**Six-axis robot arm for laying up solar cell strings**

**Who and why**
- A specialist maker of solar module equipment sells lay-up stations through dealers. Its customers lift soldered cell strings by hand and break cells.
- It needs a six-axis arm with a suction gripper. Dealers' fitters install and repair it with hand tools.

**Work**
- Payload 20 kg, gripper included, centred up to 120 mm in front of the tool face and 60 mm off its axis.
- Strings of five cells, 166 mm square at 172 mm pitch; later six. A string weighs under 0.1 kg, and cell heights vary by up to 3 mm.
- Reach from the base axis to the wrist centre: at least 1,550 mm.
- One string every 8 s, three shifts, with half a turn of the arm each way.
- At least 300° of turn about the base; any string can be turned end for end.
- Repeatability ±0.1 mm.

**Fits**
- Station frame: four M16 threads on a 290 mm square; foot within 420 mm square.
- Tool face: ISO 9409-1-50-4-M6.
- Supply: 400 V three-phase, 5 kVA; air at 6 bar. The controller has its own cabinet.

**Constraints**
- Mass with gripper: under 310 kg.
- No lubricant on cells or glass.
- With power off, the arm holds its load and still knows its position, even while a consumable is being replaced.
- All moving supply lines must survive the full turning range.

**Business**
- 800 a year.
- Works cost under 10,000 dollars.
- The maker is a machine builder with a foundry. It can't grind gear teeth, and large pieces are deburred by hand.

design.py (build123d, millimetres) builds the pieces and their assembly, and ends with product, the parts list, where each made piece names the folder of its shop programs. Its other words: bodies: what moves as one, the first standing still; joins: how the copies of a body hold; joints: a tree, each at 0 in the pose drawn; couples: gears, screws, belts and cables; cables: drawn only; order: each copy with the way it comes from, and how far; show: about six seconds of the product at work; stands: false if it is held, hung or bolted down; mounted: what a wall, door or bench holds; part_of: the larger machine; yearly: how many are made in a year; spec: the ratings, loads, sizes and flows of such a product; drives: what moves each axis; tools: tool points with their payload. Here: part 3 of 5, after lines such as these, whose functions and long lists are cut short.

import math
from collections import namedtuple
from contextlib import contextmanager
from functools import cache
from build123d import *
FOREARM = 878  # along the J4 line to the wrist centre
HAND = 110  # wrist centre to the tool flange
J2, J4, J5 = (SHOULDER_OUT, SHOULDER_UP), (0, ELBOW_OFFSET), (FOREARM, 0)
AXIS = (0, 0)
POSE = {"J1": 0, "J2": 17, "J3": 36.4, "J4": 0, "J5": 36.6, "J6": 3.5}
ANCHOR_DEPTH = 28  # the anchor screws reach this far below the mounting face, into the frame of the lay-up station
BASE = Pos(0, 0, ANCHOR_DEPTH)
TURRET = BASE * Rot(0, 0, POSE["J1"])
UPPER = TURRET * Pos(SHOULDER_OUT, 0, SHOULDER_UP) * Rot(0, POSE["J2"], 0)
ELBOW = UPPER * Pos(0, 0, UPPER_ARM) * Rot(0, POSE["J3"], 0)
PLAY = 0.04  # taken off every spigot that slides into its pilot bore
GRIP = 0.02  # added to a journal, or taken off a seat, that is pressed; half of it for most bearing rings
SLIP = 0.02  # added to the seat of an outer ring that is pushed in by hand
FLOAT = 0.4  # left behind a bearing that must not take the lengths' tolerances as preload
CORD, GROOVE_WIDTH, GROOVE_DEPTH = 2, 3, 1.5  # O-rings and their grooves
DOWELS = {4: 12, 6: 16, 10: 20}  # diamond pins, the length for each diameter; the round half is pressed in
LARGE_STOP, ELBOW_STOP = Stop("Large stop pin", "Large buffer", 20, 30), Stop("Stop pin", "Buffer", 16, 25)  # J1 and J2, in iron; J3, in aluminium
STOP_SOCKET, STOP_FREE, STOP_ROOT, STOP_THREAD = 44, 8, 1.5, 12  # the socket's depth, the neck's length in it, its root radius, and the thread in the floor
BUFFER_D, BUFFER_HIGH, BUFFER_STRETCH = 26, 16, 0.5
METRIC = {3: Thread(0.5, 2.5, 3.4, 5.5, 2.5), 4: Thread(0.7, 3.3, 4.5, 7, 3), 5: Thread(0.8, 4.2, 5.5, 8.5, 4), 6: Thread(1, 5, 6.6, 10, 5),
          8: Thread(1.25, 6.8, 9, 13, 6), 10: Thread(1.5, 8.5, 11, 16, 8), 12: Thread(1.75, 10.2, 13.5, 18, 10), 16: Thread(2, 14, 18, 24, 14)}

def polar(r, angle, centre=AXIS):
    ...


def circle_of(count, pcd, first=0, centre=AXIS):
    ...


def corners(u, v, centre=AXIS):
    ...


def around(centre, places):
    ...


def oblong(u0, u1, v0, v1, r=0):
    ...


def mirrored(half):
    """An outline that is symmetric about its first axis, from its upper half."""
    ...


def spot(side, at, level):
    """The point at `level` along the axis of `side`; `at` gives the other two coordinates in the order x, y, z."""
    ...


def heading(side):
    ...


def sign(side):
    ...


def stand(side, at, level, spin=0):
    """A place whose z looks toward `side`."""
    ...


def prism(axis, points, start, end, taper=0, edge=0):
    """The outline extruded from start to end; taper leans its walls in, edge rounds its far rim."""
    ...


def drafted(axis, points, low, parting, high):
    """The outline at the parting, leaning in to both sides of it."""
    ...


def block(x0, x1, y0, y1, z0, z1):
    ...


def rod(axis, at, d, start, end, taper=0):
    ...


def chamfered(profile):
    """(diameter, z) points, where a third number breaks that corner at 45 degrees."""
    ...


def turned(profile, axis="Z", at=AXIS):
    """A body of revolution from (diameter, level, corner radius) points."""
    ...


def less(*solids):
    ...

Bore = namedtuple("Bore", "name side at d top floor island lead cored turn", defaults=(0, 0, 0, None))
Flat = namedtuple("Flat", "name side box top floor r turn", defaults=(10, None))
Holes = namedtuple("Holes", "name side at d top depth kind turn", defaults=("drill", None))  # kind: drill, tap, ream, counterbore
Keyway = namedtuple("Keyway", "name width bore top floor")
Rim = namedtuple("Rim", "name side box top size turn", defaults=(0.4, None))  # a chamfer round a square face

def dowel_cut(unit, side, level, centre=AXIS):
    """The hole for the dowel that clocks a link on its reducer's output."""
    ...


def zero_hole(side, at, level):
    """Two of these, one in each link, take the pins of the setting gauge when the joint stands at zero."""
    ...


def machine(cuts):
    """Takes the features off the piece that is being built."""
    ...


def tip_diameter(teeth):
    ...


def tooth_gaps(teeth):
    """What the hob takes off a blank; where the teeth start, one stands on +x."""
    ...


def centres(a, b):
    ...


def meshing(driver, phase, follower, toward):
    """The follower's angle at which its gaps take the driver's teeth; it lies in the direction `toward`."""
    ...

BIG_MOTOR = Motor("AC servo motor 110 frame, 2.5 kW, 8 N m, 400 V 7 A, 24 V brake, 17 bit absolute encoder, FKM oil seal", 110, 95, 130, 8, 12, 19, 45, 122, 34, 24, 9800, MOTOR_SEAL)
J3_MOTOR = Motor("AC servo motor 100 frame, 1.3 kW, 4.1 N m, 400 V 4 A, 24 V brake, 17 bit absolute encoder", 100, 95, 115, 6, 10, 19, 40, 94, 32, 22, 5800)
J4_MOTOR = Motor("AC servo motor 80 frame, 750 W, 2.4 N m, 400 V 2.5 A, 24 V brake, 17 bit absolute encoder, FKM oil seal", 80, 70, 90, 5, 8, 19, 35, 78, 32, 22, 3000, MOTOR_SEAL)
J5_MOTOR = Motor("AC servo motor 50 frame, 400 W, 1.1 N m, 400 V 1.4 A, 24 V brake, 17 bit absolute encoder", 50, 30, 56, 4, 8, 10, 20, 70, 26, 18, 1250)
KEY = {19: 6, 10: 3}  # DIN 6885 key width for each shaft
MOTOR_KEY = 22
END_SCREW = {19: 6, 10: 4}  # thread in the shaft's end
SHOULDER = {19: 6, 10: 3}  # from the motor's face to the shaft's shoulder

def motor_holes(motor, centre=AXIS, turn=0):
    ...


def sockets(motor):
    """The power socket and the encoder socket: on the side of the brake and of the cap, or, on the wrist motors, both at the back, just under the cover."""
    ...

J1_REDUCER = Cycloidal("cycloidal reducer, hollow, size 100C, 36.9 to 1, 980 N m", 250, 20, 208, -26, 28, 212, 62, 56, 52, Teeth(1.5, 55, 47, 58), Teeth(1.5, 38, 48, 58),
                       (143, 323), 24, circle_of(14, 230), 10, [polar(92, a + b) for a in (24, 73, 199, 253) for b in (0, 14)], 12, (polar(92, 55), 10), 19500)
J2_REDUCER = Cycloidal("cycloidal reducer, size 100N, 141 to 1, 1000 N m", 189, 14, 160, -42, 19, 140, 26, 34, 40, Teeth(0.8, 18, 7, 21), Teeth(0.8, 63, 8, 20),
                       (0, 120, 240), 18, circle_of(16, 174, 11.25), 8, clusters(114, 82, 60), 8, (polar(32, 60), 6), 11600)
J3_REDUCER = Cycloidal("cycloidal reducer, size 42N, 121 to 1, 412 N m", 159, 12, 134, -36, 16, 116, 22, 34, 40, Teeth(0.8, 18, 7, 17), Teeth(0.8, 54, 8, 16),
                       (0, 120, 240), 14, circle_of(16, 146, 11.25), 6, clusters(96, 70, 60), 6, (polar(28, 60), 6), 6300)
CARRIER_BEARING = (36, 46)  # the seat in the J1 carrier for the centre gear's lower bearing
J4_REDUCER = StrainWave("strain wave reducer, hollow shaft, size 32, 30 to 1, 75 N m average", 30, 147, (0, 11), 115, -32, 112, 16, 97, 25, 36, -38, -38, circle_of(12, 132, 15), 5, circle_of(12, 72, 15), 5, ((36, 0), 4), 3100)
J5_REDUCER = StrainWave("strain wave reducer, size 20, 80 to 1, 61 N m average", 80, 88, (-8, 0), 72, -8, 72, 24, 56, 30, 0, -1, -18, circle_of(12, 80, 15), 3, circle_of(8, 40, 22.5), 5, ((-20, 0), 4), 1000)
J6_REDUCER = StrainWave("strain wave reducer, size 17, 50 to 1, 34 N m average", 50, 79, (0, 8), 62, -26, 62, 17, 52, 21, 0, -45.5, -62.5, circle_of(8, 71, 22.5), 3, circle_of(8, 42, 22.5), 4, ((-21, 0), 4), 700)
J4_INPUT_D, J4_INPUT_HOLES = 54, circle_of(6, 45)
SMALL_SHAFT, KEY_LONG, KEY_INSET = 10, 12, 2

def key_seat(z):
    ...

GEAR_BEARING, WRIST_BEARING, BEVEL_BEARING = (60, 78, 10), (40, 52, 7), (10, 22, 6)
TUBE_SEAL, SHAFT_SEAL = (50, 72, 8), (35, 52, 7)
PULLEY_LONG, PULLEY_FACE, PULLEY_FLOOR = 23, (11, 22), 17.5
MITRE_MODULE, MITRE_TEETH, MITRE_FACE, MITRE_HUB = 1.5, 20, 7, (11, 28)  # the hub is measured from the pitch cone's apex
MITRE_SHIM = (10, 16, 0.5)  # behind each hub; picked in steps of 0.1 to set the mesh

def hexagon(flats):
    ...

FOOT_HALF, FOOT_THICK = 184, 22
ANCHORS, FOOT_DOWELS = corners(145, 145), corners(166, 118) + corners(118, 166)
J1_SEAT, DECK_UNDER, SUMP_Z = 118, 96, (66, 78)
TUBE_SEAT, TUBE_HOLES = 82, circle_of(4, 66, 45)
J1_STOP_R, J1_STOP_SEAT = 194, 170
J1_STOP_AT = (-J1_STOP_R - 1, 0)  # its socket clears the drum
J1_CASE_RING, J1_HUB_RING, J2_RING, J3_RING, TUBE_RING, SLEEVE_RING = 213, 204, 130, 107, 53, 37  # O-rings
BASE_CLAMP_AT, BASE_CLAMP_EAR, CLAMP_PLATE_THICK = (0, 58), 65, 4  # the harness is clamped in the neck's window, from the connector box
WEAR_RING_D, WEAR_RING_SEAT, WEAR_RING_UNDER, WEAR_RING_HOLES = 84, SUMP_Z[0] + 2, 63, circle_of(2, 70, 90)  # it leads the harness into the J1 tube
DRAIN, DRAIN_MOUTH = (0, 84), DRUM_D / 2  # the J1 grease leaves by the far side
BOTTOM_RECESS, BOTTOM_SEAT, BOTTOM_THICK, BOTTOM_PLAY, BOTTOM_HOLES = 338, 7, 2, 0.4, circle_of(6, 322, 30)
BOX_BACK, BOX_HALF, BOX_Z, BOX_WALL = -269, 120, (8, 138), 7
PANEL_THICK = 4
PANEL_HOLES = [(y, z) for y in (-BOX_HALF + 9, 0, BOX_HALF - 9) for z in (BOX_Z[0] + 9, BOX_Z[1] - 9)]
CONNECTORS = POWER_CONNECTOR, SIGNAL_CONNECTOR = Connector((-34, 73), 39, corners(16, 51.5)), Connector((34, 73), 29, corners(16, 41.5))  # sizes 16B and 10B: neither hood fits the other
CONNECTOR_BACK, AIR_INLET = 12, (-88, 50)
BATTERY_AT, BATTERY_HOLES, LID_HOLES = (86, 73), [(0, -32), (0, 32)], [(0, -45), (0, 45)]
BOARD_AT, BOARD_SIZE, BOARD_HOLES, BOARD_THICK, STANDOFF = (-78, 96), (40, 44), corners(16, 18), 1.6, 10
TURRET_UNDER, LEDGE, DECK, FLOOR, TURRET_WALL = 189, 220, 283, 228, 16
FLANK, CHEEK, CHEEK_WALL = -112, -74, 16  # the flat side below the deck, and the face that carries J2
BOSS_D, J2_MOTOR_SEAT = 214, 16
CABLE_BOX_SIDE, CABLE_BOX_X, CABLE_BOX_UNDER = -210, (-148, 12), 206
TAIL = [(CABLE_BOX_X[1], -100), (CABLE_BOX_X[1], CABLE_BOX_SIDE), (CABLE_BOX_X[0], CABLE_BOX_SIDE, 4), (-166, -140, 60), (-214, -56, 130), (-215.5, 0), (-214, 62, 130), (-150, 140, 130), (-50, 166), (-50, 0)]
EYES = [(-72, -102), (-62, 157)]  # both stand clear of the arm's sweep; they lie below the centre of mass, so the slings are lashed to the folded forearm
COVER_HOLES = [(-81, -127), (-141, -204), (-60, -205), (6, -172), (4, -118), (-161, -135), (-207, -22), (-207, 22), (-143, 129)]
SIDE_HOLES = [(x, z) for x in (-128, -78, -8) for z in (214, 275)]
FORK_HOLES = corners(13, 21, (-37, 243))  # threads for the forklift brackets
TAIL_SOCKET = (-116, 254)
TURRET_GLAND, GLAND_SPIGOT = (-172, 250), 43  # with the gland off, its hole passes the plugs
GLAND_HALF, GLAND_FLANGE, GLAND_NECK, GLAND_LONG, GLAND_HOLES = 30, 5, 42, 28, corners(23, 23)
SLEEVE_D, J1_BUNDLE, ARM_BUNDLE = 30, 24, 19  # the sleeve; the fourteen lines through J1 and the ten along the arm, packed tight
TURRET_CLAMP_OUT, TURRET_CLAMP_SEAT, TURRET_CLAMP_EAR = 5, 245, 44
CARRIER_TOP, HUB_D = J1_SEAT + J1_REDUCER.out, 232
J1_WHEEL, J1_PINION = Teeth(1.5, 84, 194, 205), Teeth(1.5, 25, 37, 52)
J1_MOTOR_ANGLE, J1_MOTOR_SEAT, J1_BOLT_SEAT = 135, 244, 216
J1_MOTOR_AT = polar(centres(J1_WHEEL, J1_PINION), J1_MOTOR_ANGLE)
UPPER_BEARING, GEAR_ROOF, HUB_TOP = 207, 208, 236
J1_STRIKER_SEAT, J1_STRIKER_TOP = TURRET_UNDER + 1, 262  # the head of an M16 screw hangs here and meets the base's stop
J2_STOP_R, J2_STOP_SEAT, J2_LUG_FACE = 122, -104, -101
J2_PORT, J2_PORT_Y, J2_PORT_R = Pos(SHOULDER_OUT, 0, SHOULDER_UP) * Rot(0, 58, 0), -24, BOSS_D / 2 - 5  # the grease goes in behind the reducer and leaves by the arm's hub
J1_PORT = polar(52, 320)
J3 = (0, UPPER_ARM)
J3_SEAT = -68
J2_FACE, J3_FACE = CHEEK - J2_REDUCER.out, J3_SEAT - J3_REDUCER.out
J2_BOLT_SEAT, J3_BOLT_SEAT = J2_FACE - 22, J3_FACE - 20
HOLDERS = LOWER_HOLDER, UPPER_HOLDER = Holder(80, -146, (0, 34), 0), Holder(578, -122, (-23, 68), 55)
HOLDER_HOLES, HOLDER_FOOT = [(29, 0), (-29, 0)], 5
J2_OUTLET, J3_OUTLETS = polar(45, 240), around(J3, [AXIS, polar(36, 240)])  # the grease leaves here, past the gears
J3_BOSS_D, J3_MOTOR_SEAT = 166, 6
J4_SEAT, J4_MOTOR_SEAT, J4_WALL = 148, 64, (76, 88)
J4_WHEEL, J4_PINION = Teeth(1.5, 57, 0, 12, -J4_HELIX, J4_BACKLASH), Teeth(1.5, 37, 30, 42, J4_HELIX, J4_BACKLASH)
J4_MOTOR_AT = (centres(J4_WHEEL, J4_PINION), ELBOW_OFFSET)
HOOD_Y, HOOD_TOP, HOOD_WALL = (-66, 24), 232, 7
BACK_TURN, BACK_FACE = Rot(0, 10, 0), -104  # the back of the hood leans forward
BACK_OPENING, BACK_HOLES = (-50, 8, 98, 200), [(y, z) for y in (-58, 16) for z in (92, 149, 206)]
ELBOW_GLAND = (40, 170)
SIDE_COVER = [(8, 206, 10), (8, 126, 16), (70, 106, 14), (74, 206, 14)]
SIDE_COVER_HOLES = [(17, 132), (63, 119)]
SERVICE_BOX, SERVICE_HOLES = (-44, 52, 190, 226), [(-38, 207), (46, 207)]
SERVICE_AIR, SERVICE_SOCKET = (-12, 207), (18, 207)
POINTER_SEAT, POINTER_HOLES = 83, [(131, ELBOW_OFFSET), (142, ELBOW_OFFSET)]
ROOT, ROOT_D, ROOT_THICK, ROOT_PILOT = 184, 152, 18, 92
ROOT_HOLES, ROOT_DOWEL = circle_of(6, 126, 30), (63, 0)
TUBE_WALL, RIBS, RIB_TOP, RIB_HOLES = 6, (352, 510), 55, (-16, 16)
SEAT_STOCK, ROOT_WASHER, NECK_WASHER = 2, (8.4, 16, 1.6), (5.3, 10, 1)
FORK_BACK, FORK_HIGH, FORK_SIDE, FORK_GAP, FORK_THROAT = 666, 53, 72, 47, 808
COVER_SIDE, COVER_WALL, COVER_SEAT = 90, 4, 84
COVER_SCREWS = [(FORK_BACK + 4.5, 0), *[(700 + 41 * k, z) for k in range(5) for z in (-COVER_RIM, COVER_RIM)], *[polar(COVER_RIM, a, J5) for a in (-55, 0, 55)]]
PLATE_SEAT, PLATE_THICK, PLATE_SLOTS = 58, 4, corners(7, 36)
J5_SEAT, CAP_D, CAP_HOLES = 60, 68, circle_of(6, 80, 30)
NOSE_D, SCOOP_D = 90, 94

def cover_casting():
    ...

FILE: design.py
COVER_CUTS = [
    Flat("Joint face", "-Y", (FORK_BACK - 12, FOREARM + FORK_HIGH + 12, -FORK_HIGH - 12, FORK_HIGH + 12), FORK_SIDE - 2, FORK_SIDE, 40),
    Holes("Screw holes", "-Y", COVER_SCREWS, METRIC[4].clear, FORK_SIDE, COVER_SEAT - FORK_SIDE + 1),
    Holes("Counterbores", "+Y", COVER_SCREWS[1:], 8.5, COVER_SIDE, COVER_SIDE - COVER_SEAT, "counterbore"),
    Holes("Back counterbore", "+Y", COVER_SCREWS[:1], 8.5, COVER_SIDE, COVER_SIDE - FORK_SIDE - 4, "counterbore"),
]


def make_wrist_cover():
    with BuildPart() as cover:
        add(cover_casting())
        machine(COVER_CUTS)
    return cover.part


# ================================================================ tilting body; J5 along y, J6 along x
TILT_SIDE, TILT_D, TILT_TOP, NOSE_END, J6_SEAT = 45, 100, -55, 86, 74
J5_FACE, J5_BOLT_SEAT = J5_REDUCER.out - J5_SEAT, -23
TRUNNION_SEAT, TRUNNION_D, TRUNNION_HOLES = 39, 50, circle_of(6, 58, 30)
MITRE_PORTS = [((0, 10), 0.5 - TILT_D / 2), ((40, 0), 1 - NOSE_D / 2)]  # grease inlet and outlet of the mitre gears' room: place, and level of the sunk plug


@cache
def tilt_outside():
    with BuildPart() as outside:
        add(turned(mirrored([(0, TILT_SIDE + 3), (TILT_D - 6, TILT_SIDE + 2), (TILT_D - 6, 39), (TILT_D, 37, 2)])[:-1] + [(0, -TILT_SIDE - 3)], "Y"))
        add(drafted("Z", oblong(TILT_TOP, 0, -35, 35, 5), -44, 0, 44) & prism("Y", mirrored([(TILT_TOP - 1, 30), (TILT_TOP + 12, 42, 3), (1, 43)]), -36, 36))
        add(drafted("Z", oblong(TILT_TOP - 2.5, TILT_TOP + 5, -22, 22, 2), -18, 0, 18))  # pad on its back
        add(turned([(0, 0), (NOSE_D - 2, 0), (NOSE_D - 0.5, 62, 2), (NOSE_D - 4, 66), (NOSE_D - 4, NOSE_END + 2), (0, NOSE_END + 3)], "X"))
    return outside.part


def tilt_room():
    with BuildPart() as room:
        add(turned([(0, J5_BOLT_SEAT + 2), (TRUNNION_D - 6, J5_BOLT_SEAT + 2, 3), (TRUNNION_D - 6, 80), (0, 80)], "Y"))
        add(turned([(0, 0), (40, 0), (40, 42), (J6_REDUCER.body - 6, 47), (J6_REDUCER.body - 6, 125), (0, 125)], "X"))
    return room.part


@cache
def tilt_casting():
    with BuildPart() as casting:
        add(tilt_outside())
        less(tilt_room())
    return casting.part


TILT_CUTS = [
    Bore("Reducer side", "-Y", AXIS, TILT_D + 2, -TILT_SIDE - 3, -TILT_SIDE),
    Bore("Reducer recess", "-Y", AXIS, J5_REDUCER.nose + 2, -TILT_SIDE, J5_FACE - 4),
    Bore("J5 output pilot", "-Y", AXIS, J5_REDUCER.out_d, J5_FACE - 4, J5_FACE, lead=0.5),
    Holes("J5 output screw holes", "-Y", J5_REDUCER.out_holes, METRIC[J5_REDUCER.out_screw].clear, J5_FACE, 10),
    dowel_cut(J5_REDUCER, "-Y", J5_FACE),
    Bore("Bearing side", "+Y", AXIS, TILT_D + 2, TILT_SIDE + 3, TILT_SIDE, cored=TRUNNION_D - 6),
    Bore("Trunnion recess", "+Y", AXIS, 66, TILT_SIDE, TRUNNION_SEAT, cored=TRUNNION_D - 6),
    Bore("Trunnion pilot", "+Y", AXIS, TRUNNION_D, TRUNNION_SEAT, J5_BOLT_SEAT + 6, lead=0.5, cored=TRUNNION_D - 6),
    Bore("J5 screw seat", "+Y", AXIS, TRUNNION_D - 1, J5_BOLT_SEAT + 6, J5_BOLT_SEAT),
    Holes("Trunnion threads", "+Y", TRUNNION_HOLES, 3, TRUNNION_SEAT, 8, "tap"),
    Bore("Nose face", "+X", AXIS, NOSE_D, NOSE_END + 3, NOSE_END, cored=J6_REDUCER.body - 6),
    Bore("J6 flange recess", "+X", AXIS, J6_REDUCER.flange + 1, NOSE_END, J6_SEAT, cored=J6_REDUCER.body - 6),
    Bore("J6 reducer pilot", "+X", AXIS, J6_REDUCER.body, J6_SEAT, J6_SEAT + J6_REDUCER.back - 1, lead=0.5, cored=J6_REDUCER.body - 6),
    Holes("J6 case threads", "+X", J6_REDUCER.case_holes, 3, J6_SEAT, 8, "tap"),
    *[Holes("Grease port", "-Z", [at], 10, level - 1, 31, "tap") for at, level in MITRE_PORTS],
    zero_hole("+Z", (0, TILT_SIDE - 13), TILT_D / 2), zero_hole("+Z", (J6_SEAT - 5, 0), NOSE_D / 2 - 2),
]


def make_tilting_body():
    with BuildPart() as body:
        add(tilt_casting())
        machine(TILT_CUTS)
    return body.part


# ================================================================ turned pieces
# outside and inside run from the low end to the high end as (diameter, z, chamfer); teeth are hobbed, cuts are milled, drilled or broached,
# and the diameters under ground are ground after hardening
Round = namedtuple("Round", "outside inside teeth cuts ground", defaults=((), (), ()))


def make_round(piece):
    low, high = piece.outside[0][1], piece.outside[-1][1]
    with BuildPart() as part:
        add(turned(chamfered([*piece.outside, *(piece.inside or [(0, low), (0, high)])[::-1]])))
        for teeth in piece.teeth:
            less(tooth_gaps(teeth))
        if piece.cuts:
            machine(piece.cuts)
    return part.part


TUBE_FOOT, TUBE_FLANGE, TUBE_TOP, TUBE_BORE = TUBE_SEAT - 8, TUBE_SEAT + 6, UPPER_BEARING + 24, 44
SEAL_LEAD, SEAL_LEAD_ANGLE = 7, 15  # the cone that opens the J1 seal's lip
CABLE_TUBE = Round([(TUBE_SEAL[0] - PLAY, TUBE_FOOT, 0.5), (TUBE_SEAL[0] - PLAY, TUBE_SEAT), (78, TUBE_SEAT, 0.5), (78, TUBE_FLANGE, 0.5), (TUBE_SEAL[0], TUBE_FLANGE), (TUBE_SEAL[0], TUBE_TOP - SEAL_LEAD),
                    (TUBE_SEAL[0] - 2 * SEAL_LEAD * math.tan(math.radians(SEAL_LEAD_ANGLE)), TUBE_TOP)],
                   [(TUBE_BORE, TUBE_FOOT, 1), (TUBE_BORE, TUBE_TOP, 0.5)], cuts=[Holes("Screw holes", "+Z", TUBE_HOLES, METRIC[5].clear, TUBE_FLANGE, 7)])
WEAR_RING = Round([(WEAR_RING_D, WEAR_RING_UNDER, 1), (WEAR_RING_D, WEAR_RING_SEAT), (TUBE_SEAL[0] - 0.2, WEAR_RING_SEAT), (TUBE_SEAL[0] - 0.2, TUBE_FOOT - 0.5, 0.5)],
                  [(TUBE_BORE + 10, WEAR_RING_UNDER), (TUBE_BORE + 3, WEAR_RING_UNDER + 2), (TUBE_BORE - 1, WEAR_RING_UNDER + 7), (TUBE_BORE - 1, TUBE_FOOT - 0.5, 0.5)],
                  cuts=[Holes("Screw holes", "+Z", WEAR_RING_HOLES, METRIC[4].clear, WEAR_RING_SEAT, 6)])

J1_SUN = J1_REDUCER.sun._replace(start=J1_SEAT + J1_REDUCER.sun.start, end=J1_SEAT + J1_REDUCER.sun.end)
LOWER_BEARING, GEAR_JOURNAL = J1_SEAT + CARRIER_BEARING[0], GEAR_BEARING[0] + GRIP / 2
WHEEL_BORE, WHEEL_SHRINK = 68, 0.08  # the wheel is a piece of its own, to leave the hob room; its fit holds some 450 N m, and 80 act on it
JOURNAL_CLOSURE = 0.02  # the wheel's fit draws in the thin journal beside it, which is ground that much larger
UPPER_JOURNAL = GEAR_JOURNAL + JOURNAL_CLOSURE
CENTRE_GEAR = Round([(GEAR_JOURNAL, LOWER_BEARING, 0.5), (GEAR_JOURNAL, J1_SUN.start - 1), (65, J1_SUN.start - 1), (65, J1_SUN.start), (tip_diameter(J1_SUN), J1_SUN.start), (tip_diameter(J1_SUN), J1_SUN.end),
                     (74, J1_SUN.end), (74, J1_WHEEL.start), (WHEEL_BORE + WHEEL_SHRINK, J1_WHEEL.start), (WHEEL_BORE + WHEEL_SHRINK, J1_WHEEL.end, 0.5), (65, J1_WHEEL.end), (65, UPPER_BEARING),
                     (UPPER_JOURNAL, UPPER_BEARING), (UPPER_JOURNAL, UPPER_BEARING + GEAR_BEARING[2], 0.5)],
                    [(52, LOWER_BEARING, 0.5), (52, UPPER_BEARING + GEAR_BEARING[2], 0.5)], (J1_SUN,), ground=[GEAR_JOURNAL, UPPER_JOURNAL, WHEEL_BORE + WHEEL_SHRINK])
CENTRE_WHEEL = Round([(tip_diameter(J1_WHEEL), z) for z in (J1_WHEEL.start, J1_WHEEL.end)], [(WHEEL_BORE, z, 0.5) for z in (J1_WHEEL.start, J1_WHEEL.end)], (J1_WHEEL,), ground=[WHEEL_BORE])


def motor_pinion(motor, teeth, hub):
    """A pinion keyed on a motor's shaft and drawn against its shoulder by a screw and washer; z is measured from the motor's face."""
    start, seat = SHOULDER[motor.shaft], motor.reach + 0.5
    return Round([(hub, start, 0.5), (hub, teeth.start), (tip_diameter(teeth), teeth.start), (tip_diameter(teeth), teeth.end)],
                 [(motor.shaft, start, 0.5), (motor.shaft, seat), (23, seat), (23, teeth.end)], (teeth,), [Keyway("Keyway", KEY[motor.shaft], motor.shaft, start, teeth.end)], [motor.shaft])


def input_pinion(motor, unit, behind):
    """The long input gear of a cycloidal reducer, whose seat lies `behind` in front of the motor's face."""
    teeth = unit.sun._replace(start=unit.sun.start + behind, end=unit.sun.end + behind)
    start, floor, bore, journal = SHOULDER[motor.shaft], motor.reach + 1, motor.shaft, SHAFT_SEAL[0]
    relief = (start + MOTOR_KEY + 4, start + MOTOR_KEY + 8)  # the bore is blind, so the keyway's tool runs out into this groove
    return Round([(journal, start, 0.5), (journal, relief[1] + 3, 1.5), (30, relief[1] + 3), (30, floor + 4, 1.5), (20, floor + 4), (20, teeth.start - 13, 1), (12, teeth.start - 13), (12, teeth.start),
                  (tip_diameter(teeth), teeth.start), (tip_diameter(teeth), teeth.end)],
                 [(bore, start, 0.5), (bore, relief[0]), (26, relief[0]), (26, relief[1]), (bore, relief[1]), (bore, floor), (METRIC[6].clear, floor), (METRIC[6].clear, teeth.end)], (teeth,),
                 [Keyway("Keyway", KEY[bore], bore, start, sum(relief) / 2)], [bore, journal])


J1_DRIVE_GEAR, J4_DRIVE_GEAR = motor_pinion(BIG_MOTOR, J1_PINION, 30), motor_pinion(J4_MOTOR, J4_PINION, 34)
J2_INPUT_GEAR, J3_INPUT_GEAR = input_pinion(BIG_MOTOR, J2_REDUCER, J2_MOTOR_SEAT - CHEEK), input_pinion(J3_MOTOR, J3_REDUCER, J3_MOTOR_SEAT - J3_SEAT)

J4_GEAR_X = J4_MOTOR_SEAT + J4_PINION.start
J4_GEAR_WEB = J4_SEAT + J4_REDUCER.tip - J4_GEAR_X
J4_GEAR = Round([(tip_diameter(J4_WHEEL), 0), (tip_diameter(J4_WHEEL), J4_WHEEL.end), (62, J4_WHEEL.end), (62, J4_GEAR_WEB + 3, 0.5)],
                [(37, 0, 0.5), (37, J4_GEAR_WEB), (J4_INPUT_D, J4_GEAR_WEB), (J4_INPUT_D, J4_GEAR_WEB + 3, 0.5)], (J4_WHEEL,),
                [Holes("Screw holes", "-Z", J4_INPUT_HOLES, METRIC[4].clear, 0, J4_GEAR_WEB + 1)], [J4_INPUT_D])

J4_FACE, SLEEVE_HOLES, SLEEVE_BORE, SLEEVE_PILOT = J4_SEAT + J4_REDUCER.out, circle_of(4, 50), 29, SLEEVE_RING + 2 * GROOVE_DEPTH
FLANGE_FLOOR, RIM_SCREW_X = ROOT - 4, ROOT - 8
FOREARM_FLANGE = Round([(ROOT_D, J4_FACE - 7, 1), (ROOT_D, ROOT, 1)],
                       [(J4_REDUCER.out_d, J4_FACE - 7, 0.5), (J4_REDUCER.out_d, J4_FACE), (SLEEVE_PILOT, J4_FACE), (SLEEVE_PILOT, FLANGE_FLOOR, 0.8), (ROOT_PILOT, FLANGE_FLOOR), (ROOT_PILOT, ROOT, 0.5)],
                       cuts=[Holes("Output screw holes", "+Z", J4_REDUCER.out_holes, METRIC[5].clear, FLANGE_FLOOR, 8), Holes("Forearm threads", "+Z", ROOT_HOLES, 8, ROOT, 21, "tap"),
                             Holes("Sleeve threads", "+Z", SLEEVE_HOLES, 3, FLANGE_FLOOR, 8, "tap"), Holes("Dowel hole", "+Z", [ROOT_DOWEL], 6 - GRIP, ROOT, 8, "ream"), dowel_cut(J4_REDUCER, "-Z", J4_FACE),
                             Holes("Rim thread", "-X", [(0, RIM_SCREW_X)], 4, -ROOT_D / 2, 8, "tap"), zero_hole("+Y", (0, RIM_SCREW_X), ROOT_D / 2)])
SLEEVE_GROOVE = (J4_FACE + 2, J4_FACE + 2 + GROOVE_WIDTH)
SEAL_TRACK = (J4_WALL[0] - 4, J4_WALL[1] + 6)  # hardened and ground
SLEEVE_TIP = 32  # the sleeve goes in blind against the seal's lip, so it ends in the cone of DIN 3760
SLEEVE_LEAD = (SHAFT_SEAL[0] - SLEEVE_TIP) / 2 / math.tan(math.radians(SEAL_LEAD_ANGLE))
CABLE_SLEEVE = Round([(SLEEVE_TIP, SEAL_TRACK[0]), (SHAFT_SEAL[0], SEAL_TRACK[0] + SLEEVE_LEAD), (SHAFT_SEAL[0], J4_FACE),
                      (SLEEVE_PILOT - PLAY, J4_FACE, 0.5), (SLEEVE_PILOT - PLAY, SLEEVE_GROOVE[0]), *[(SLEEVE_RING, z) for z in SLEEVE_GROOVE],
                      (SLEEVE_PILOT - PLAY, SLEEVE_GROOVE[1]), (SLEEVE_PILOT - PLAY, FLANGE_FLOOR), (58, FLANGE_FLOOR), (58, ROOT, 0.5)], [(SLEEVE_BORE, SEAL_TRACK[0], 1), (SLEEVE_BORE, ROOT, 1)],
                     cuts=[Holes("Screw holes", "+Z", SLEEVE_HOLES, METRIC[3].clear, ROOT, 5)], ground=[SHAFT_SEAL[0], SLEEVE_PILOT - PLAY])

STOP_TOP, STOP_SCREW_SEAT = BUFFER_HIGH + 2, 11  # z = 0 is the socket's mouth


def stop_blank(stop):
    """A stop pin before its neck is turned in behind the lip."""
    shank, lip = stop.shank - PLAY, stop.neck + 2
    return Round([(shank, -STOP_SOCKET, 0.5), (shank, -STOP_FREE, 0.5), (lip, -STOP_FREE), (lip, STOP_TOP, 0.8)], None,
                 cuts=[Holes("Screw hole", "-Z", [AXIS], METRIC[6].clear, -STOP_SOCKET, STOP_SOCKET + STOP_SCREW_SEAT + 1), Holes("Counterbore", "+Z", [AXIS], 11, STOP_TOP, STOP_TOP - STOP_SCREW_SEAT, "counterbore")])


TRUNNION_Y = (33, 61)
WRIST_BEARING_Y, BEVEL_SEAT = TRUNNION_Y[1] - WRIST_BEARING[2], BEVEL_BEARING[1] + SLIP  # the bevel shaft's outer rings slide in, and the web between them holds the shaft both ways
BEVEL_BEARINGS = (TRUNNION_Y[0], TRUNNION_Y[1] - BEVEL_BEARING[2])
TRUNNION = Round([(TRUNNION_D - PLAY, TRUNNION_Y[0], 0.5), (TRUNNION_D - PLAY, TRUNNION_SEAT), (65, TRUNNION_SEAT, 0.5), (65, TILT_SIDE, 0.5), (43, TILT_SIDE), (43, WRIST_BEARING_Y),
                  (WRIST_BEARING[0] + GRIP, WRIST_BEARING_Y), (WRIST_BEARING[0] + GRIP, TRUNNION_Y[1], 0.5)],
                 [(BEVEL_SEAT, TRUNNION_Y[0], 0.4), (BEVEL_SEAT, BEVEL_BEARINGS[0] + BEVEL_BEARING[2]), (19, BEVEL_BEARINGS[0] + BEVEL_BEARING[2]), (19, BEVEL_BEARINGS[1]), (BEVEL_SEAT, BEVEL_BEARINGS[1]), (BEVEL_SEAT, TRUNNION_Y[1], 0.4)],
                 cuts=[Holes("Screw holes", "+Z", TRUNNION_HOLES, METRIC[3].clear, TILT_SIDE, 7)])
CAP_TOP = J5_SEAT + 5
BEARING_CAP = Round([(CAP_D - PLAY, WRIST_BEARING_Y - 2, 0.5), (CAP_D - PLAY, J5_SEAT), (J5_REDUCER.flange, J5_SEAT), (J5_REDUCER.flange, CAP_TOP, 0.5)],
                    [(WRIST_BEARING[1] + SLIP, WRIST_BEARING_Y - 2, 0.5), (WRIST_BEARING[1] + SLIP, TRUNNION_Y[1] + FLOAT), (48, TRUNNION_Y[1] + FLOAT), (48, CAP_TOP, 0.5)],
                    cuts=[Holes("Screw holes", "+Z", CAP_HOLES, METRIC[3].clear, CAP_TOP, 6)])
BEVEL_SPACER = (SMALL_SHAFT + 0.1, 13, BEVEL_BEARINGS[1] - BEVEL_BEARINGS[0] - BEVEL_BEARING[2])  # between the inner rings, so the pulley's screw doesn't load the balls
BEVEL_KEYS, BEVEL_SHOULDER = (14, 64), MITRE_HUB[1] + MITRE_SHIM[2]
BEVEL_ENDS = (MITRE_HUB[0] + 0.5, TRUNNION_Y[1] + PULLEY_FLOOR - 0.5)
BEVEL_SHAFT = Round([(SMALL_SHAFT - PLAY / 2, BEVEL_ENDS[0], 0.5), (SMALL_SHAFT - PLAY / 2, BEVEL_SHOULDER), (13, BEVEL_SHOULDER), (13, TRUNNION_Y[0]), (SMALL_SHAFT + GRIP / 2, TRUNNION_Y[0]),
                     (SMALL_SHAFT + GRIP / 2, TRUNNION_Y[1] - 0.5), (SMALL_SHAFT - PLAY / 2, TRUNNION_Y[1]), (SMALL_SHAFT - PLAY / 2, BEVEL_ENDS[1], 0.5)], None,
                    cuts=[*[key_seat(z) for z in BEVEL_KEYS],
                          Holes("Gear screw thread", "-Z", [AXIS], 4, BEVEL_ENDS[0], 10, "tap"), Holes("Pulley screw thread", "+Z", [AXIS], 4, BEVEL_ENDS[1], 10, "tap")])

# The tool flange has the face of ISO 9409-1-50-4-M6
J6_FACE, FLANGE_HOLES, FLANGE_DOWEL, FLANGE_PILOT = J6_SEAT + J6_REDUCER.out, circle_of(4, 50, 45), (25, 0), 31.5
FLANGE_SCREW_SEAT = HAND - 5
TOOL_FLANGE = Round([(66, J6_FACE - 3, 0.5), (66, HAND - 6, 0.5), (63, HAND - 6), (63, HAND, 0.5)],
                    [(J6_REDUCER.out_d, J6_FACE - 3, 0.5), (J6_REDUCER.out_d, J6_FACE), (20, J6_FACE), (20, HAND - 6), (FLANGE_PILOT, HAND - 6), (FLANGE_PILOT, HAND, 0.5)],
                    cuts=[Holes("Screw holes", "+Z", J6_REDUCER.out_holes, METRIC[4].clear, HAND, 16), Holes("Counterbores", "+Z", J6_REDUCER.out_holes, 7.5, HAND, HAND - FLANGE_SCREW_SEAT, "counterbore"),
                          Holes("Tool threads", "+Z", FLANGE_HOLES, 6, HAND, 9, "tap"), Holes("Dowel hole", "+Z", [FLANGE_DOWEL], 6, HAND, 7, "ream"),
                          dowel_cut(J6_REDUCER, "-Z", J6_FACE), zero_hole("+Y", (0, J6_FACE + 4), 33)])

STEM_BELOW, STEM_ABOVE, CUP_LONG = 13, 12, 18
CUP_STEM = Round([(12, -STEM_BELOW, 1), (12, 0), (6.5, 0), (6.5, 2.5), (8, 2.5), (8, STEM_ABOVE, 0.8)], None,
                 cuts=[Holes("Air way", "-Z", [AXIS], 3, -STEM_BELOW, STEM_BELOW + STEM_ABOVE), Holes("Cup thread", "-Z", [AXIS], 5, -STEM_BELOW, 6, "tap"), Holes("Tee thread", "+Z", [AXIS], 5, STEM_ABOVE, 5, "tap")])


# ================================================================ sheet pieces
# holes are (place, diameter) and windows are outlines, both cut by the laser; taps are drilled and tapped afterwards
Sheet = namedtuple("Sheet", "axis outline start thick holes windows taps", defaults=((), ()))


def clear_for(screw, places):
    return [(at, METRIC[screw].clear) for at in places]


def make_sheet(piece):
    end = piece.start + piece.thick
    with BuildPart() as part:
        add(prism(piece.axis, piece.outline, piece.start, end))
        less(*[rod(piece.axis, at, d, piece.start, end) for at, d in piece.holes], *[prism(piece.axis, window, piece.start, end) for window in piece.windows],
             *[rod(piece.axis, at, d, piece.start, end) for at, d in piece.taps])
    return part.part


def clamp_plate(ear):
    """It carries a gland, and slips over the finished harness by a slot toward +y; the ears lie along x."""
    slot, room = J1_BUNDLE / 2 + 1, GLAND_SPIGOT / 2 + 0.5
    half = [(GLAND_HALF, -GLAND_HALF, 5), (GLAND_HALF, -9, 3), (ear + 9, -9, 8), (ear + 9, 9, 8), (GLAND_HALF, 9, 3), (GLAND_HALF, GLAND_HALF, 5), (slot, GLAND_HALF, 2), (slot, room - 4, 2), (room, slot - 4, 8), (room, -room, room - 2)]
    return Sheet("Z", half + [(-u, v, r) for u, v, r in half[::-1]], 0, CLAMP_PLATE_THICK, clear_for(6, [(-ear, 0), (ear, 0)]), taps=[(at, 5) for at in GLAND_HOLES])


BASE_CLAMP_PLATE, TURRET_CLAMP_PLATE = clamp_plate(BASE_CLAMP_EAR), clamp_plate(TURRET_CLAMP_EAR)
BOTTOM_R = (BOTTOM_RECESS - BOTTOM_PLAY) / 2
BOTTOM_PLATE = Sheet("Z", [(*p, BOTTOM_R) for p in corners(BOTTOM_R, BOTTOM_R)], BOTTOM_SEAT - BOTTOM_THICK, BOTTOM_THICK, clear_for(4, BOTTOM_HOLES))  # a disc
PANEL = Sheet("X", oblong(-BOX_HALF, BOX_HALF, *BOX_Z, 8), BOX_BACK - PANEL_THICK, PANEL_THICK, [*clear_for(5, PANEL_HOLES), (AIR_INLET, 12.3)],
              [*[[(*p, 3.5) for p in corners(16.5, c.half + 0.5, c.at)] for c in CONNECTORS], [(*p, 4) for p in corners(19, 38, BATTERY_AT)]],
              [*[(p, 4) for c in CONNECTORS for p in around(c.at, c.holes)], *[(p, 3) for p in around(BATTERY_AT, LID_HOLES) + around(BOARD_AT, BOARD_HOLES)]])
BATTERY_LID = Sheet("X", [(*p, 4) for p in corners(24, 50, BATTERY_AT)], PANEL.start - 3, 3, clear_for(3, around(BATTERY_AT, LID_HOLES)), taps=[(p, 3) for p in around(BATTERY_AT, BATTERY_HOLES)])  # the cells come out on it
TURRET_COVER = Sheet("Z", [(CABLE_BOX_X[1], CHEEK - 3, 4), (*TAIL[1][:2], 2), *TAIL[2:8], (-100, 153, 2), (-134, 100, 20), (-134, -26, 20), (-88, CHEEK - 3, 12)], DECK, 2, [*clear_for(4, COVER_HOLES), (EYES[0], 38)])
SIDE_PLATE = Sheet("Y", [(CABLE_BOX_X[0] + 6, CABLE_BOX_UNDER - 3, 3), (CABLE_BOX_X[1] + 5, CABLE_BOX_UNDER - 3, 3), (CABLE_BOX_X[1] + 5, DECK - 30, 60), (CABLE_BOX_X[1], DECK + 2, 6), (CABLE_BOX_X[0] - 3, DECK + 2, 3)],
                   CABLE_BOX_SIDE - 3, 3, [*clear_for(4, SIDE_HOLES), *clear_for(6, FORK_HOLES), (TAIL_SOCKET, 16.3)])
BACK_COVER = Sheet("X", oblong(HOOD_Y[0] + 2, HOOD_Y[1] - 2, 84, 213, 5), BACK_FACE - 2, 2, clear_for(4, BACK_HOLES))
GLAND_PLATE = Sheet("Y", SIDE_COVER, J3_SEAT - 2, 2, [*clear_for(4, SIDE_COVER_HOLES), *clear_for(5, around(ELBOW_GLAND, GLAND_HOLES)), (ELBOW_GLAND, GLAND_SPIGOT + 0.5)])
SERVICE_PLATE = Sheet("Y", oblong(*SERVICE_BOX, 4), HOOD_Y[1], 2, [*clear_for(4, SERVICE_HOLES), (SERVICE_AIR, 12.3), (SERVICE_SOCKET, 16.3)])
POINTER = Sheet("Y", around(J4, mirrored([(125, 8, 2), (J4_SEAT + 10, 8, 2), (J4_FACE + 2, 1.5, 1)])), POINTER_SEAT, 2, clear_for(4, POINTER_HOLES))  # shows where the J4 flange stands
MOTOR_PLATE = Sheet("Z", mirrored([(25, 25, 2), (14, 25, 2), (14, 42, 4), (-14, 42, 4), (-14, 25, 2), (-25, 25, 2)]), 0, PLATE_THICK, [*clear_for(4, motor_holes(J5_MOTOR)), (AXIS, J5_MOTOR.pilot + 0.2)],
                    [[(*p, 2.25) for p in corners(3.75, 2.25, at)] for at in PLATE_SLOTS])  # the slots tension the belt
EJECTOR_AT, EJECTOR_HOLES, EJECTOR_PORT, FILTER_LONG = (412, -12), [(-18, 0), (18, 0)], 15, 62
SILENCER_AT = (-11, 21)
EJECTOR_CUTS = [Holes("Fixing threads", "-Z", EJECTOR_HOLES, 4, 0, 7, "tap"), Holes("Vacuum port", "+X", [(0, EJECTOR_PORT)], 10, 28, 8, "tap"), Holes("Switch port", "+Z", [(15, 0)], 8, 46, 8, "tap"),
                Holes("Exhaust port", "-Y", [SILENCER_AT], 8, -16, 8, "tap")]
VALVE_PLATE = Sheet("Z", oblong(RIBS[0] - 10, EJECTOR_AT[0] + 30, -32, 24, 3), RIB_TOP, 4, [*clear_for(5, [(RIBS[0], y) for y in RIB_HOLES]), *clear_for(4, around(EJECTOR_AT, EJECTOR_HOLES))])

# ================================================================ suction bar; x points away from the flange, y along the bar
BAR_LONG, BAR_HIGH, BAR_WIDE, BAR_TOP = 1100, 50, 25, 130
BAR_UNDER = BAR_TOP + BAR_HIGH
CUP_PITCH, CUP_ROWS, CUP_OUT = 172, 5, 42
CUP_PLACES = [CUP_PITCH * (k - (CUP_ROWS - 1) / 2) for k in range(CUP_ROWS)]
SLOT, SLOT_LIP = [(3.25, 0), (3.25, 2), (6, 2), (6, 3.6), (3.2, 6.6)], 2  # half a T-slot: across, and depth
ADAPTER_HALF, ADAPTER_WIDE, ADAPTER_HIGH, ADAPTER_WALL = 72, 48, 112, 18
SADDLE_HALF, SADDLE_WIDE, SADDLE_SCREWS, ADAPTER_SCREWS = 182, 30, [(y, 0) for y in (-166, -104, 104, 166)], [(-62, 0), (62, 0)]
SADDLE_SEAT = BAR_TOP - 10
TEE_HIGH, TEE_HALF = 13, 17
CUP_BRACKET = Sheet("X", oblong(-9, 9, -CUP_OUT - 10, CUP_OUT + 10, 2), BAR_UNDER, 4, [(AXIS, METRIC[5].clear), ((0, -CUP_OUT), 8.4), ((0, CUP_OUT), 8.4)])


def bar_section():
    """The 50 x 25 slotted profile in x and z: its outline, then its three voids."""
    slot = [(-u, d) for u, d in SLOT] + SLOT[::-1]
    h, w, cell = BAR_HIGH / 2, BAR_WIDE / 2, BAR_WIDE / 2
    half = [(-h, -w), *[(c + u, d - w) for c in (-cell, cell) for u, d in slot], (h, -w), *[(h - d, u) for u, d in slot]]
    void = [(4.5, -10.5), (4.5, -8), (8, -4.3), (8, 4.3), (4.5, 8), (4.5, 10.5)]
    return half + [(-u, -v) for u, v in half], [void + [(-u, -v) for u, v in void], *[circle_of(12, 4.2, 0, (c, 0)) for c in (-cell, cell)]]


def make_suction_bar():
    rim, voids = bar_section()
    with BuildPart() as bar:
        add(prism("Y", rim, -BAR_LONG / 2, BAR_LONG / 2))
        less(*[prism("Y", void, -BAR_LONG / 2, BAR_LONG / 2) for void in voids])
    return bar.part


ADAPTER_BLANK = (-4, ADAPTER_HIGH, -ADAPTER_HALF, ADAPTER_HALF, -ADAPTER_WIDE / 2, ADAPTER_WIDE / 2)
ADAPTER_CUTS = [
    Flat("Window", "+Z", (ADAPTER_WALL, ADAPTER_HIGH - ADAPTER_WALL, ADAPTER_WALL + 2 - ADAPTER_HALF, ADAPTER_HALF - ADAPTER_WALL - 2), ADAPTER_WIDE / 2, -ADAPTER_WIDE / 2 - 0.5, 7),
    Bore("Flange face and spigot", "-X", AXIS, 160, ADAPTER_BLANK[0], 0, island=FLANGE_PILOT - PLAY, lead=0.5),
    Holes("Flange screw holes", "-X", FLANGE_HOLES, METRIC[6].clear, 0, ADAPTER_WALL + 1),
    Holes("Dowel hole", "-X", [FLANGE_DOWEL], 6 - GRIP, 0, 10, "ream"),
    Holes("Key access holes", "+X", FLANGE_HOLES, 9, ADAPTER_HIGH, ADAPTER_WALL + 1),
    Holes("Saddle threads", "+X", ADAPTER_SCREWS, 6, ADAPTER_HIGH, 14, "tap"),
]
SADDLE_BLANK = (ADAPTER_HIGH, BAR_TOP, -SADDLE_HALF, SADDLE_HALF, -SADDLE_WIDE / 2, SADDLE_WIDE / 2)
SADDLE_CUTS = [
    *[Rim("Edge break", side, SADDLE_BLANK[2:], level) for side, level in (("-X", ADAPTER_HIGH), ("+X", BAR_TOP))],
    Holes("Bar screw holes", "-X", SADDLE_SCREWS, METRIC[5].clear, ADAPTER_HIGH, BAR_TOP - ADAPTER_HIGH + 1),
    Holes("Bar screw counterbores", "-X", SADDLE_SCREWS, 10, ADAPTER_HIGH, SADDLE_SEAT - ADAPTER_HIGH, "counterbore"),
    Holes("Adapter screw holes", "+X", ADAPTER_SCREWS, METRIC[6].clear, BAR_TOP, BAR_TOP - ADAPTER_HIGH + 1),
    Holes("Adapter screw counterbores", "+X", ADAPTER_SCREWS, 11, BAR_TOP, 10, "counterbore"),
]


def make_milled(blank, cuts):
    with BuildPart() as part:
        add(block(*blank))
        machine(cuts)
    return part.part


def make_battery_board():
    """Joins the two back-up cells through diodes and feeds the six encoders."""
    with BuildPart() as board:
        add(block(-BOARD_SIZE[0] / 2, BOARD_SIZE[0] / 2, -BOARD_SIZE[1] / 2, BOARD_SIZE[1] / 2, 0, BOARD_THICK))
        less(*[rod("Z", at, 3.2, 0, BOARD_THICK) for at in BOARD_HOLES])
    return board.part


def make_standoff():
    with BuildPart() as standoff:
        add([prism("Z", hexagon(5.5), 0, STANDOFF), rod("Z", AXIS, 3, -PANEL_THICK, 0)])
        less(rod("Z", AXIS, 3, STANDOFF - 6, STANDOFF))
    return standoff.part


def make_cable_tube():
    return make_round(CABLE_TUBE)


def make_wear_ring():
    return make_round(WEAR_RING)


def make_centre_gear():
    return make_round(CENTRE_GEAR)


def make_centre_wheel():
    return make_round(CENTRE_WHEEL)


def make_j1_drive_gear():
    return make_round(J1_DRIVE_GEAR)


def make_j2_input_gear():
    return make_round(J2_INPUT_GEAR)


def make_j3_input_gear():
    return make_round(J3_INPUT_GEAR)


def make_j4_drive_gear():
    return make_round(J4_DRIVE_GEAR)


def make_j4_gear():
    return make_round(J4_GEAR)


def make_forearm_flange():
    return make_round(FOREARM_FLANGE)


def make_cable_sleeve():
    return make_round(CABLE_SLEEVE)


def make_stop_pin(stop):
    with BuildPart() as pin:
        add(make_round(stop_blank(stop)))
        less(turned([(stop.neck, -STOP_FREE, STOP_ROOT), (stop.shank, -STOP_FREE), (stop.shank, BUFFER_HIGH), (stop.neck, BUFFER_HIGH, STOP_ROOT)]))
    return pin.part


def make_trunnion():
    return make_round(TRUNNION)


def make_bearing_cap():
    return make_round(BEARING_CAP)


def make_bevel_shaft():
    return make_round(BEVEL_SHAFT)


def make_tool_flange():
    return make_round(TOOL_FLANGE)


def make_cup_stem():
    return make_round(CUP_STEM)


def make_panel():
    return make_sheet(PANEL)


def make_base_clamp_plate():
    return make_sheet(BASE_CLAMP_PLATE)


def make_turret_clamp_plate():
    return make_sheet(TURRET_CLAMP_PLATE)


def make_bottom_plate():
    return make_sheet(BOTTOM_PLATE)


def make_battery_lid():
    return make_sheet(BATTERY_LID)


def make_turret_cover():
    return make_sheet(TURRET_COVER)


def make_side_plate():
    return make_sheet(SIDE_PLATE)


def make_back_cover():
    return make_sheet(BACK_COVER)


def make_gland_plate():
    return make_sheet(GLAND_PLATE)


def make_service_plate():
    return make_sheet(SERVICE_PLATE)


def make_pointer():
    return make_sheet(POINTER)


def make_motor_plate():
    return make_sheet(MOTOR_PLATE)


def make_valve_plate():
    return make_sheet(VALVE_PLATE)


def make_cup_bracket():
    return make_sheet(CUP_BRACKET)


def make_adapter():
    return make_milled(ADAPTER_BLANK, ADAPTER_CUTS)


def make_saddle():
    return make_milled(SADDLE_BLANK, SADDLE_CUTS)


# ================================================================ where each copy sits, on which body, and when it goes in
PLACES, BODIES, JOINS, STEPS = {}, {"base": []}, [], [[]]
SCREWS = {}  # name: (thread, length, painted with the arm)


def toward(frame, side):
    """The direction of one of a frame's axes."""
    return [round(v, 6) for v in (frame * Pos(heading(side))).position - frame.position]


def copy(piece, body, place):
    PLACES.setdefault(piece, []).append(place)
    BODIES.setdefault(body, []).append(f"{piece}-{len(PLACES[piece])}")
    return BODIES[body][-1]


def bring(names, frame, side, travel):
    STEPS[-1].append({"put": names, "from": toward(frame, side), "travel": travel})
    return names[0]


def put(piece, body, frame, side, travel, *places):
    """Copies of a piece at these places in a frame (at its origin, if none is given), brought in from `side`."""
    return bring([copy(piece, body, frame * place) for place in places or [Location()]], frame, side, travel)


@contextmanager
def built_aside(name, frame, side, travel, *then, lead=0):
    """`then` are further moves (side, travel) on the way out; with a `lead`, the group turns along that helix in the first."""
    STEPS.append([])
    yield
    steps = STEPS.pop()
    STEPS[-1].append({"group": name, "steps": steps})
    if then:
        path = [[length * v for v in toward(frame, way_out)] for way_out, length in ((side, travel), *then)]
        STEPS[-1].append({"put": ["@" + name], "path": path, **({"lead": lead, "at": list(frame.position)} if lead else {})})
    else:
        bring(["@" + name], frame, side, travel)


def screw(d, length, body, frame, side, places, level, painted=False):
    """Cap screws whose heads bear at `level` and look toward `side`."""
    name = f"Screw M{d}x{length}" + " painted" * painted
    SCREWS[name] = (d, length, painted)
    return put(name, body, frame, side, length + 5, *[stand(side, at, level) for at in places])


def screw_sideways(d, length, body, frame, side, places, level):
    """Painted cap screws and their washers, which are laid into their scallops from outside, one by one."""
    name, washer = f"Screw M{d}x{length} painted", {8: ROOT_WASHER, 5: NECK_WASHER}[d]
    SCREWS[name] = (d, length, True)
    for at in places:
        along_seat = (at[0], 0) if abs(at[0]) > abs(at[1]) else (0, at[1])
        for piece, lift, travel, way_out in ((f"Washer M{d} painted", 0, 1, along_seat), (name, washer[2], length + 2, at)):
            outward = (frame * Pos(spot(side, way_out, 0))).position - frame.position
            STEPS[-1].append({"put": [copy(piece, body, frame * stand(side, at, level + lift * sign(side)))], "path": [[travel * v for v in toward(frame, side)], list(outward)]})


def end_screw(shaft, body, frame, side, level):
    """The washer and screw that draw a hub against its shaft's shoulder."""
    d = END_SCREW[shaft]
    put(f"Washer M{d}", body, frame, side, 20, stand(side, AXIS, level))
    screw(d, {6: 16, 4: 10}[d], body, frame, side, [AXIS], level + WASHERS[d][2] * sign(side))


def sealed_screw(length, body, frame, gear):
    """Draws a long input gear onto its motor; the washer keeps the grease from passing the lip seal through the gear's bore."""
    end = gear.outside[-1][1]
    put("Sealing washer", body, frame, "+Z", 10, Pos(0, 0, end))
    screw(6, length, body, frame, "+Z", [AXIS], end + SEALING_WASHER[2])


def pressed(name, into):
    JOINS.append([name, into, "press"])


def radial(side, at, level, centre=AXIS):
    """A place at `at` from a pilot's centre, whose z looks toward `side` and whose x points away from the centre."""
    return Plane(spot(side, around(centre, [at])[0], level), spot(side, at, 0), heading(side)).location


def dowel(unit, into, body, frame, side, level, centre=AXIS):
    """Pressed into a link with its relief toward the pilot; its head slides into the reducer's output."""
    at, d = unit.dowel
    pressed(put(f"Dowel {d}x{DOWELS[d]}", body, frame, side, 2 * DOWELS[d], radial(side, at, level - sign(side) * DOWELS[d] / 2, centre)), into)


def end_stop(name, stop, body, frame, side, at, seat, painted=False):
    place = frame * stand(side, at, seat)
    with built_aside(name, place, "+Z", STOP_SOCKET + 25):
        put(stop.name + " painted" * painted, body, place, "+Z", 20)
        put(stop.buffer + " painted" * painted, body, place, "+Z", 25)
    screw(6, 65, body, place, "+Z", [AXIS], STOP_SCREW_SEAT, painted)


def gland(name, cuff, body, frame, side, at, level, screw_length, band="Band clamp black", band_turn=0):
    """The cuff is laid round the harness, and the band draws the two halves onto it; only then is the flange screwed down."""
    place = frame * stand(side, at, level)
    with built_aside(name, place, "+Z", 20):
        grip = put(cuff, body, place, "+Z", 20)
        halves = [put("Sleeve gland", body, place * Rot(0, 0, turn), "-Y", 30) for turn in (0, 180)]
        strap = put(band, body, place, "+Z", 20, stand("+Z", AXIS, GLAND_LONG - 9.5, band_turn))
    JOINS.extend([part, half, "clamp"] for part in (strap, grip) for half in halves)
    screw(5, screw_length, body, place, "+Z", GLAND_HOLES, GLAND_FLANGE)


def bearing(name, inner_body, outer_body, frame, side, travel):
    bring([copy(name + " inner ring", inner_body, frame), copy(name + " outer ring", outer_body, frame)], frame, side, travel)
    return BODIES[inner_body][-1], BODIES[outer_body][-1]


def servo(name, body, rotor, place, spin=0, extras=()):
    bring([*[copy(f"{name} {part}", body, place) for part in ("stator", "brake", "encoder", *extras)], copy(f"{name} rotor", rotor, place * Rot(0, 0, spin))], place, "-Z", 60)


def plug_places(motor, place, spin):
    return [place * stand(cut.side, cut.at[0], cut.top, spin) for cut in sockets(motor)]


def cycloidal(name, unit, fixed, moving, place):
    """The reducer's copies; each crank is turned so that its teeth take those of the input gear, which has a tooth on x."""
    cranks = [copy(f"{name} reducer crank", f"{name} crank {k}", crank_place(unit, place * CARRIER_TURN[name], angle)) for k, angle in enumerate(unit.cranks, 1)]
    bring([copy(f"{name} reducer case", fixed, place), copy(f"{name} reducer carrier", moving, place * CARRIER_TURN[name]), *cranks], place, "+Z", 160)


def crank_place(unit, place, angle):
    return place * Pos(*polar(centres(unit.sun, unit.planet), angle)) * Rot(0, 0, meshing(unit.sun, 0, unit.planet, angle))


def strain_wave(name, fixed, moving, place, side, turn=0, spin=0):
    bring([copy(f"{name} reducer housing", fixed, place), copy(f"{name} reducer output", moving, place * Rot(0, 0, turn)), copy(f"{name} wave generator", f"{name} input", place * Rot(0, 0, spin))], place, side, 90)


def with_nut(piece, nut, body, frame, side, at, level, thick):
    """A fitting through a panel of that thickness, with its nut behind."""
    place = stand(side, at, level)
    put(piece, body, frame, side, 30, place)
    put(nut, body, frame * place, "-Z", 15, stand("-Z", AXIS, -thick))


WASHERS, SEALING_WASHER, EARTH_TAG = {6: (6.6, 22, 2), 4: (4.3, 12, 1)}, (6.2, 10, 1), (6.4, 15, 1.6)
CARRIER_TURN = {"J1": Rot(0, 0, POSE["J1"]), "J2": Rot(0, 0, -POSE["J2"]), "J3": Rot(0, 0, POSE["J3"])}

# base and J1
J1_PLACE = BASE * Pos(0, 0, J1_SEAT)
with built_aside("base", BASE, "+Z", 50):
    put("Base", "base", BASE, "+Z", 50)
    put("Drain plug", "base", BASE, "+Y", 20, stand("+Y", DRAIN, DRAIN_MOUTH))
    put("Wear ring", "base", BASE, "-Z", 80)
    put("Washer M4", "base", BASE, "-Z", 70, *[stand("-Z", at, WEAR_RING_UNDER) for at in WEAR_RING_HOLES])
    screw(4, 12, "base", BASE, "-Z", WEAR_RING_HOLES, WEAR_RING_UNDER - WASHERS[4][2])
    put("Bottom plate", "base", BASE, "-Z", 20)
    screw(4, 8, "base", BASE, "-Z", BOTTOM_HOLES, BOTTOM_PLATE.start)
screw(16, FOOT_THICK + ANCHOR_DEPTH, "base", BASE, "+Z", ANCHORS, FOOT_THICK)
put("O-ring 53", "base", BASE, "+Z", 130, Pos(0, 0, TUBE_SEAT - GROOVE_DEPTH / 2))
put("Cable tube", "base", BASE, "+Z", 130)
screw(5, 12, "base", BASE, "+Z", TUBE_HOLES, TUBE_FLANGE)
put("O-ring 213", "base", BASE, "+Z", 130, Pos(0, 0, J1_SEAT - GROOVE_DEPTH / 2))
cycloidal("J1", J1_REDUCER, "base", "turret", J1_PLACE)
screw(10, 40, "base", BASE, "+Z", J1_REDUCER.case_holes, J1_SEAT + J1_REDUCER.thick)
with built_aside("centre gear", TURRET, "+Z", 100):
    put("Centre gear", "J1 centre gear", TURRET, "+Z", 20)
    pressed(put("Centre wheel", "J1 centre gear", TURRET, "+Z", 30), "Centre gear-1")
    for level, side in ((LOWER_BEARING, "-Z"), (UPPER_BEARING, "+Z")):
        pressed(bearing("Bearing 6812", "J1 centre gear", "turret", TURRET * Pos(0, 0, level), side, 20)[0], "Centre gear-1")
end_stop("J1 stop", LARGE_STOP, "base", BASE, "+Z", J1_STOP_AT, J1_STOP_SEAT)
with built_aside("turret", TURRET, "+Z", 90):
    put("Turret", "turret", TURRET, "+Z", 50)
    pressed(put("Lip seal 50", "turret", TURRET, "-Z", 70, stand("-Z", AXIS, UPPER_BEARING + 20)), "Turret-1")
    put("O-ring 204", "turret", TURRET, "-Z", 40, Pos(0, 0, CARRIER_TOP + GROOVE_DEPTH / 2))
    dowel(J1_REDUCER, "Turret-1", "turret", TURRET, "-Z", CARRIER_TOP)
    screw(16, 25, "turret", TURRET, "-Z", [(J1_STOP_R, 0)], J1_STRIKER_SEAT)
screw(12, 55, "turret", TURRET, "+Z", J1_REDUCER.out_holes, J1_BOLT_SEAT)
put("Grease plug", "turret", TURRET, "+Z", 30, Pos(*J1_PORT, FLOOR))
J1_MOTOR_PLACE = TURRET * stand("-Z", J1_MOTOR_AT, J1_MOTOR_SEAT, 90 - J1_MOTOR_ANGLE)
J1_PINION_SPIN = J1_MOTOR_ANGLE - 90 - meshing(J1_WHEEL, 0, J1_PINION, J1_MOTOR_ANGLE)
with built_aside("J1 motor", TURRET, "+Z", 350):
    servo("Large motor", "turret", "J1 rotor", J1_MOTOR_PLACE, J1_PINION_SPIN, ["seal"])
    put("J1 drive gear", "J1 rotor", J1_MOTOR_PLACE, "+Z", 50, Rot(0, 0, J1_PINION_SPIN))
    end_screw(19, "J1 rotor", J1_MOTOR_PLACE, "+Z", BIG_MOTOR.reach + 0.5)
screw(8, 25, "turret", J1_MOTOR_PLACE, "-Z", motor_holes(BIG_MOTOR), -BIG_MOTOR.flange)

# J2 and the upper arm
J2_PLACE, J2_MOTOR_PLACE = TURRET * stand("-Y", J2, CHEEK), TURRET * stand("-Y", J2, J2_MOTOR_SEAT, 90)
J2_PINION_SPIN = -90 - POSE["J2"]
pressed(put("Lip seal 35", "turret", J2_MOTOR_PLACE, "-Z", 30, Pos(0, 0, 18 - SHAFT_SEAL[2])), "Turret-1")
cycloidal("J2", J2_REDUCER, "turret", "upper arm", J2_PLACE)
screw(8, 30, "turret", J2_PLACE, "+Z", J2_REDUCER.case_holes, J2_REDUCER.thick, painted=True)
with built_aside("J2 motor", J2_MOTOR_PLACE, "-Z", 130):
    servo("Large motor", "turret", "J2 rotor", J2_MOTOR_PLACE, J2_PINION_SPIN, ["seal"])
    put("J2 input gear", "J2 rotor", J2_MOTOR_PLACE, "+Z", 50, Rot(0, 0, J2_PINION_SPIN))
    sealed_screw(80, "J2 rotor", J2_MOTOR_PLACE, J2_INPUT_GEAR)
screw(8, 25, "turret", J2_MOTOR_PLACE, "-Z", motor_holes(BIG_MOTOR), -BIG_MOTOR.flange)

put("Grease plug", "turret", TURRET * J2_PORT, "+Z", 20, Pos(0, J2_PORT_Y, J2_PORT_R))
with built_aside("upper arm", UPPER, "-Y", 60):
    put("Upper arm", "upper arm", UPPER, "-Y", 50)
    put("O-ring 130", "upper arm", UPPER, "+Y", 20, stand("+Y", AXIS, J2_FACE - GROOVE_DEPTH / 2))
    put("O-ring 107", "upper arm", UPPER, "+Y", 20, stand("+Y", J3, J3_FACE - GROOVE_DEPTH / 2))
    dowel(J2_REDUCER, "Upper arm-1", "upper arm", UPPER, "+Y", J2_FACE)
    dowel(J3_REDUCER, "Upper arm-1", "upper arm", UPPER, "+Y", J3_FACE, J3)
    end_stop("J2 stop", LARGE_STOP, "upper arm", UPPER, "+Y", (0, J2_STOP_R), J2_STOP_SEAT)
    put("Grease plug", "upper arm", UPPER, "-Y", 130, stand("-Y", J2_OUTLET, J2_BOLT_SEAT), *[stand("-Y", at, J3_BOLT_SEAT) for at in J3_OUTLETS])
screw(8, 35, "upper arm", UPPER, "-Y", J2_REDUCER.out_holes, J2_BOLT_SEAT, painted=True)
for name, (z, y, *_) in zip(("Sleeve holder", "Swivel holder"), HOLDERS):
    put(name, "upper arm", UPPER, "-Y", 120, stand("-Y", (0, z), y))
    screw(5, 12, "upper arm", UPPER, "-Y", [(u, z) for u, _ in HOLDER_HOLES], y - HOLDER_FOOT)

# elbow, with the J3 and J4 drives
J3_PLACE, J3_MOTOR_PLACE = ELBOW * stand("-Y", AXIS, J3_SEAT), ELBOW * stand("-Y", AXIS, J3_MOTOR_SEAT, -90)
J3_PINION_SPIN = 90 + POSE["J3"]
J4_PLACE, J4_MOTOR_PLACE = ELBOW * stand("+X", J4, J4_SEAT), ELBOW * stand("+X", J4_MOTOR_AT, J4_MOTOR_SEAT, -90)
